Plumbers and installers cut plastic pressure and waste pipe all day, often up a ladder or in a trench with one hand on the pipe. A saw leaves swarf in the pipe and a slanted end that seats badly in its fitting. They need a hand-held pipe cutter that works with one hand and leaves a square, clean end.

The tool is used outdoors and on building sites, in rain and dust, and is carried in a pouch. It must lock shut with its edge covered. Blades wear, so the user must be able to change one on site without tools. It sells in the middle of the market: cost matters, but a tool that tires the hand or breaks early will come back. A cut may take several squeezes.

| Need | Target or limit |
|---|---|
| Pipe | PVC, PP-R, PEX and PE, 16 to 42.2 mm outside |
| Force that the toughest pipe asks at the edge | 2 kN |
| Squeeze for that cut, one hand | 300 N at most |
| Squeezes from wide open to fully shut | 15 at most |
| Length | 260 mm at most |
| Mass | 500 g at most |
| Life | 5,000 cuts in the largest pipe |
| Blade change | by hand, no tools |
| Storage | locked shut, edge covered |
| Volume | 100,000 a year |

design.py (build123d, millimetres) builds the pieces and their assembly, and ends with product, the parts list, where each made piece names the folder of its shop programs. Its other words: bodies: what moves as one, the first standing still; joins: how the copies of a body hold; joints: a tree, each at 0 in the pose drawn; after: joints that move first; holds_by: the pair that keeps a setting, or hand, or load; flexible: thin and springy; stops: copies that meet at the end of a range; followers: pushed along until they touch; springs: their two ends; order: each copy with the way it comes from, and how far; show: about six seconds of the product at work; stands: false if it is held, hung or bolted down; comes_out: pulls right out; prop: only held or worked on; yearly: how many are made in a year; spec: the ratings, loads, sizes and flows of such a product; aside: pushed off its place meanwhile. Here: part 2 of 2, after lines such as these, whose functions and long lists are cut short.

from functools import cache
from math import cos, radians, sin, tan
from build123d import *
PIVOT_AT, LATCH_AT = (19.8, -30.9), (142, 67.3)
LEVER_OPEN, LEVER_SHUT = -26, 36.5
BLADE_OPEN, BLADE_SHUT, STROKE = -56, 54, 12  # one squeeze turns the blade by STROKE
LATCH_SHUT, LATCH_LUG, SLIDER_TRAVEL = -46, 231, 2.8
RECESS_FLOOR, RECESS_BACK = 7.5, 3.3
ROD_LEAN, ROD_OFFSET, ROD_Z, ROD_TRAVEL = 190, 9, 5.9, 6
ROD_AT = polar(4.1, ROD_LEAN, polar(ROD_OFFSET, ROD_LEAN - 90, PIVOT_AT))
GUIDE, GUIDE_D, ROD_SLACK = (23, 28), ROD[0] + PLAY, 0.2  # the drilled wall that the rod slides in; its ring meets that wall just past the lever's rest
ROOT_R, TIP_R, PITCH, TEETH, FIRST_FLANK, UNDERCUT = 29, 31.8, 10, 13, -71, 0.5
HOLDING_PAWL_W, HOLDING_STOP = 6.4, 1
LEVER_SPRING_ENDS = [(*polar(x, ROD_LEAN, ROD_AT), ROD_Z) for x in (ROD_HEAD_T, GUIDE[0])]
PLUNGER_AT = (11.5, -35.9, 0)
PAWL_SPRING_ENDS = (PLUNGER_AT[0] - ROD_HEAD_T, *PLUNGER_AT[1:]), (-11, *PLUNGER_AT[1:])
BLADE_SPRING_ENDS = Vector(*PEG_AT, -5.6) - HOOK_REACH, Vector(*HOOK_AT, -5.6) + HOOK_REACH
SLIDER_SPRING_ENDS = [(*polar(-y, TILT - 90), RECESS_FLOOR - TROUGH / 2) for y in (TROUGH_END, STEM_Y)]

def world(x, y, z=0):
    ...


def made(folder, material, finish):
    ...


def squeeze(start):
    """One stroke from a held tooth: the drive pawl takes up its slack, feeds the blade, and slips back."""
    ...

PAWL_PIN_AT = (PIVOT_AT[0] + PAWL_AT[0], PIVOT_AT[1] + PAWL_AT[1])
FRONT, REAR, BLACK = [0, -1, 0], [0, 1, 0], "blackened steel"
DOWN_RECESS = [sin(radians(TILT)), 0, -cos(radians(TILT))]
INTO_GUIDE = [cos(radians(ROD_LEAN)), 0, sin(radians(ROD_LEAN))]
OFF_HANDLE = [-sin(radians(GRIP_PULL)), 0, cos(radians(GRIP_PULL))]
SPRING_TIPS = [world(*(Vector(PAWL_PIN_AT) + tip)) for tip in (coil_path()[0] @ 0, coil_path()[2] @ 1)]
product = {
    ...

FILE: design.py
    "pieces": {
        "Front half": made("front_half", "aluminium A380", "#2e2e33 paint"),
        "Rear half": made("rear_half", "aluminium A380", "#2e2e33 paint"),
        "Lever": made("lever", "aluminium A380", "#2e2e33 paint"),
        "Upper shell": made("upper_shell", "PP", "#d9482b plastic"),
        "Lower shell": made("lower_shell", "PP", "#d9482b plastic"),
        "Upper grip": made("upper_grip", "TPE", "#38383c plastic"),
        "Lower grip": made("lower_grip", "TPE", "#38383c plastic"),
        "Blade": made("blade", "tool steel O1", "#3c3d47 paint"),
        "Blade pin": made("blade_pin", "alloy steel 42CrMo4", BLACK),
        "Pivot bolt": made("pivot_bolt", "bolt steel 23MnB4", BLACK),
        "Pawl pin": made("pawl_pin", "alloy steel 42CrMo4", BLACK),
        "Drive pawl": made("drive_pawl", "steel C45", BLACK),
        "Holding pawl": made("holding_pawl", "sintered steel", BLACK),
        "Return arm": made("return_arm", "sintered steel", BLACK),
        "Lock plate": made("lock_plate", "stainless spring steel 301", "stainless steel"),
        "Slider": made("slider", "acetal (POM)", "#2e2e33 plastic"),
        "Latch": made("latch", "PA6-GF30", "#333336 plastic"),
        **{name: made(name.lower().replace(" ", "_"), "spring steel", BLACK)
           for name in ("Blade spring", "Lever spring", "Holding pawl spring", "Drive pawl spring", "Slider spring")},
        "Body screw": {"bought": "ISO7045 M4x16", "finish": BLACK},
        "Handle screw": {"bought": "ISO7045 M3x10", "finish": BLACK},
        "Pivot screw": {"bought": "ISO7045 M4x6", "finish": BLACK},  # set with thread lock
        "Spring rod": {"bought": "clevis pin 3 x 30 with ring groove", "material": "steel C45", "finish": BLACK},
        "Plunger": {"bought": "clevis pin ISO 2341 A 4 x 16", "material": "steel C45", "finish": BLACK},
        "Retaining ring": {"bought": "DIN6799 3.2", "finish": BLACK},
        "Rod retaining ring": {"bought": "DIN6799 2.3", "finish": BLACK},
        "Pivot washer": {"bought": "DIN137 M6", "finish": BLACK},
        "Wave washer": {"bought": "wave spring washer 9 x 4.3 x 0.15, free height 1.4, 15 N at 0.9", "material": "stainless spring steel 301", "flexible": True},
        **{name: {"bought": "PVC pipe 33.4 x 2.6", "material": "PVC", "finish": "#f0ede6 plastic", "prop": True} for name in ("Pipe", "Offcut")},
    },

    "bodies": {
        "body": ["Front half-1", "Rear half-1"],
        "lever": ["Lever-1", "Lower shell-1", "Lower grip-1", "Pawl pin-1", "Retaining ring-1"],
        "spring rod": ["Spring rod-1", "Rod retaining ring-1", "Lever spring-1"],
        "plunger": ["Plunger-1", "Holding pawl spring-1"],
        "blade": ["Blade-1", "Return arm-1"],
        "blade pin": ["Blade pin-1"],
        "drive pawl": ["Drive pawl-1"],
        "holding pawl": ["Holding pawl-1"],
        "latch": ["Latch-1"],
        "slider": ["Slider-1", "Lock plate-1"],
    },
    # The slider isn't fast to the front half: its barbs only keep it in the slot in which it slides
    "joins": [["Upper grip-1", "Front half-1", "snap"], ["Upper grip-1", "Rear half-1", "snap"], ["Lower grip-1", "Lever-1", "snap"],
              ["Upper grip-1", "Upper shell-1", "overmould"], ["Lower grip-1", "Lower shell-1", "overmould"],
              ["Rod retaining ring-1", "Spring rod-1", "snap"], ["Retaining ring-1", "Pawl pin-1", "snap"], ["Slider-1", "Front half-1", "snap"]],

    "joints": [
        {"name": "lever", "type": "hinge", "on": "body", "moves": "lever", "at": world(*PIVOT_AT), "axis": FRONT, "range": [LEVER_OPEN, LEVER_SHUT], "holds_by": "hand"},  # it springs back to 0
        {"name": "blade", "type": "hinge", "on": "body", "moves": "blade", "at": world(0, 0), "axis": FRONT, "range": [BLADE_OPEN, BLADE_SHUT], "after": {"lever": LEVER_OPEN}},
        {"name": "drive pawl", "type": "hinge", "on": "lever", "moves": "drive pawl", "at": world(*PAWL_PIN_AT), "axis": FRONT, "range": [-55, 21]},  # it has no stop where the teeth lift it furthest
        {"name": "holding pawl", "type": "hinge", "on": "body", "moves": "holding pawl", "at": world(*PIVOT_AT), "axis": FRONT, "range": [LEVER_OPEN, HOLDING_STOP]},
        {"name": "spring rod", "type": "slide", "on": "body", "moves": "spring rod", "at": world(*ROD_AT, ROD_Z), "axis": INTO_GUIDE, "range": [-ROD_SLACK, ROD_TRAVEL]},
        {"name": "plunger", "type": "slide", "on": "body", "moves": "plunger", "at": world(*PLUNGER_AT), "axis": [-1, 0, 0], "range": [-0.2, 2.7]},
        {"name": "latch", "type": "hinge", "on": "body", "moves": "latch", "at": world(*LATCH_AT), "axis": FRONT, "range": [LATCH_SHUT, 0], "holds_by": ["Wave washer-1", "Latch-1"]},
        {"name": "slider", "type": "slide", "on": "body", "moves": "slider", "at": world(0, 0, RECESS_FLOOR), "axis": DOWN_RECESS, "range": [0, SLIDER_TRAVEL]},
        {"name": "blade pin", "type": "slide", "on": "body", "moves": "blade pin", "at": world(0, 0), "axis": REAR, "range": [0, 22], "after": {"slider": SLIDER_TRAVEL}, "comes_out": True},
    ],
    "followers": [{"joint": "drive pawl", "between": ["Drive pawl-1", "Blade-1", "Lever-1"], "toward": 1},
                  {"joint": "holding pawl", "between": ["Holding pawl-1", "Blade-1", "Lever-1"], "toward": 1},
                  {"joint": "spring rod", "between": ["Spring rod-1", "Lever-1"], "toward": -1},
                  {"joint": "plunger", "between": ["Plunger-1", "Holding pawl-1"], "toward": -1}],
    "stops": [{"joint": "lever", "at": LEVER_SHUT, "between": ["Lever-1", "Front half-1"]},
              {"joint": "lever", "at": LEVER_OPEN, "between": ["Lever-1", "Front half-1"]},
              {"joint": "blade", "at": BLADE_OPEN, "between": ["Blade-1", "Front half-1"]},
              {"joint": "blade", "at": BLADE_SHUT, "between": ["Return arm-1", "Front half-1"]},
              {"joint": "latch", "at": LATCH_SHUT, "between": ["Latch-1", "Front half-1"]},
              {"joint": "slider", "at": SLIDER_TRAVEL, "between": ["Slider-1", "Front half-1"]}],
    "springs": [
        {"copy": "Blade spring-1", "from": ["body", world(*BLADE_SPRING_ENDS[0])], "to": ["blade", world(*BLADE_SPRING_ENDS[1])]},
        {"copy": "Lever spring-1", "from": ["spring rod", world(*LEVER_SPRING_ENDS[0])], "to": ["body", world(*LEVER_SPRING_ENDS[1])]},
        {"copy": "Holding pawl spring-1", "from": ["plunger", world(*PAWL_SPRING_ENDS[0])], "to": ["body", world(*PAWL_SPRING_ENDS[1])]},
        {"copy": "Slider spring-1", "from": ["body", world(*SLIDER_SPRING_ENDS[0])], "to": ["slider", world(*SLIDER_SPRING_ENDS[1])]},
        {"copy": "Drive pawl spring-1", "from": ["lever", SPRING_TIPS[0]], "to": ["drive pawl", SPRING_TIPS[1]]},
    ],
    "order": [
        {"put": ["Rear half-1"]},
        {"group": "arm", "steps": [{"put": ["Return arm-1"]}, {"put": ["Blade spring-1"], "from": REAR, "travel": 15}]},
        {"put": ["@arm"], "from": FRONT, "travel": 30},  # the arm's hub lies in its pocket, and the spring draws the arm to its rest
        {"group": "plunger", "steps": [{"put": ["Plunger-1"]}, {"put": ["Holding pawl spring-1"], "from": [-1, 0, 0], "travel": 25}]},
        {"put": ["@plunger"], "from": FRONT, "travel": 30},  # this spring lies free until the lever goes in
        {"put": ["Latch-1"], "from": FRONT, "travel": 30},
        {"put": ["Blade-1"], "from": FRONT, "travel": 30},
        {"put": ["Wave washer-1"], "from": FRONT, "travel": 30},
        {"group": "front", "steps": [
            {"put": ["Front half-1"]},
            {"put": ["Lever spring-1"], "from": REAR, "travel": 20},
            {"put": ["Spring rod-1"], "from": [-v for v in INTO_GUIDE], "travel": 45},
            {"put": ["Rod retaining ring-1"], "from": REAR, "travel": 20}]},  # the ring holds the spring loaded
        {"put": ["@front"], "from": FRONT, "travel": 40},
        {"group": "lever", "steps": [
            {"put": ["Lever-1"]},
            {"group": "lower grip", "steps": [{"put": ["Lower shell-1"]}, {"put": ["Lower grip-1"], "from": [0, 0, -1], "travel": 30}]},
            {"put": ["@lower grip"], "from": [0, 0, -1], "travel": 30},
            {"put": ["Holding pawl-1"], "from": [-1, 0, 0], "travel": 30},  # a slave pin holds it until the bolt pushes that out
            {"put": ["Drive pawl spring-1"], "from": [0, 0, 1], "travel": 40},
            {"put": ["Drive pawl-1"], "from": [0, 0, 1], "travel": 40},
            {"put": ["Pawl pin-1"], "from": FRONT, "travel": 30},
            {"put": ["Retaining ring-1"], "from": [1, 0, 0], "travel": 15}]},
        {"put": ["@lever"], "from": [1, 0, 0], "travel": 60, "aside": dict.fromkeys(["Blade-1", "Return arm-1"], [-0.3, 0, 0.6])},  # it loads the plunger's spring in the closed body
        {"put": ["Pivot bolt-1"], "from": FRONT, "travel": 40},
        {"put": ["Blade pin-1", "Pivot washer-1"], "from": REAR, "travel": 30},
        {"put": ["Pivot screw-1"], "from": REAR, "travel": 30},
        {"put": ["Body screw-1", "Body screw-2", "Handle screw-1"], "from": FRONT, "travel": 40},  # tightened last, while bolt and pin keep the bores in line
        {"put": ["Slider spring-1"], "from": FRONT, "travel": 15},
        {"put": ["Lock plate-1"], "path": [[SLIDER_TRAVEL * v for v in DOWN_RECESS], [0, -15, 0]]},
        {"put": ["Slider-1"], "from": FRONT, "travel": 15},
        {"group": "upper grip", "steps": [{"put": ["Upper shell-1"]}, {"put": ["Upper grip-1"], "from": OFF_HANDLE, "travel": 30}]},
        {"put": ["@upper grip"], "from": OFF_HANDLE, "travel": 30},
        {"put": ["Pipe-1"], "from": REAR, "travel": 40},
        {"put": ["Offcut-1"], "from": FRONT, "travel": 40},
    ],
    "show": [*[step for k in range(5) for step in squeeze(k * PITCH)][:-1],
             {"move": {"latch": LATCH_SHUT}, "seconds": 0.4}, {"move": {"latch": 0}, "seconds": 0.4},
             {"move": {"lever": 0, "blade": 4 * PITCH}, "seconds": 0.3}, {"move": {"lever": LEVER_OPEN}, "seconds": 0.4},
             {"move": {"blade": BLADE_OPEN}, "seconds": 0.4}, {"move": {"lever": 0}, "seconds": 0.4}],
    "stands": False,
    "spec": {"size": [236, None, 124], "loads": [{"joint": "lever", "newtons": 300}],
             "work": [{"drive": "lever", "by": "hand", "out": "blade", "travel": PITCH, "newtons": 56000}]},  # each squeeze: 2 kN at the point
}
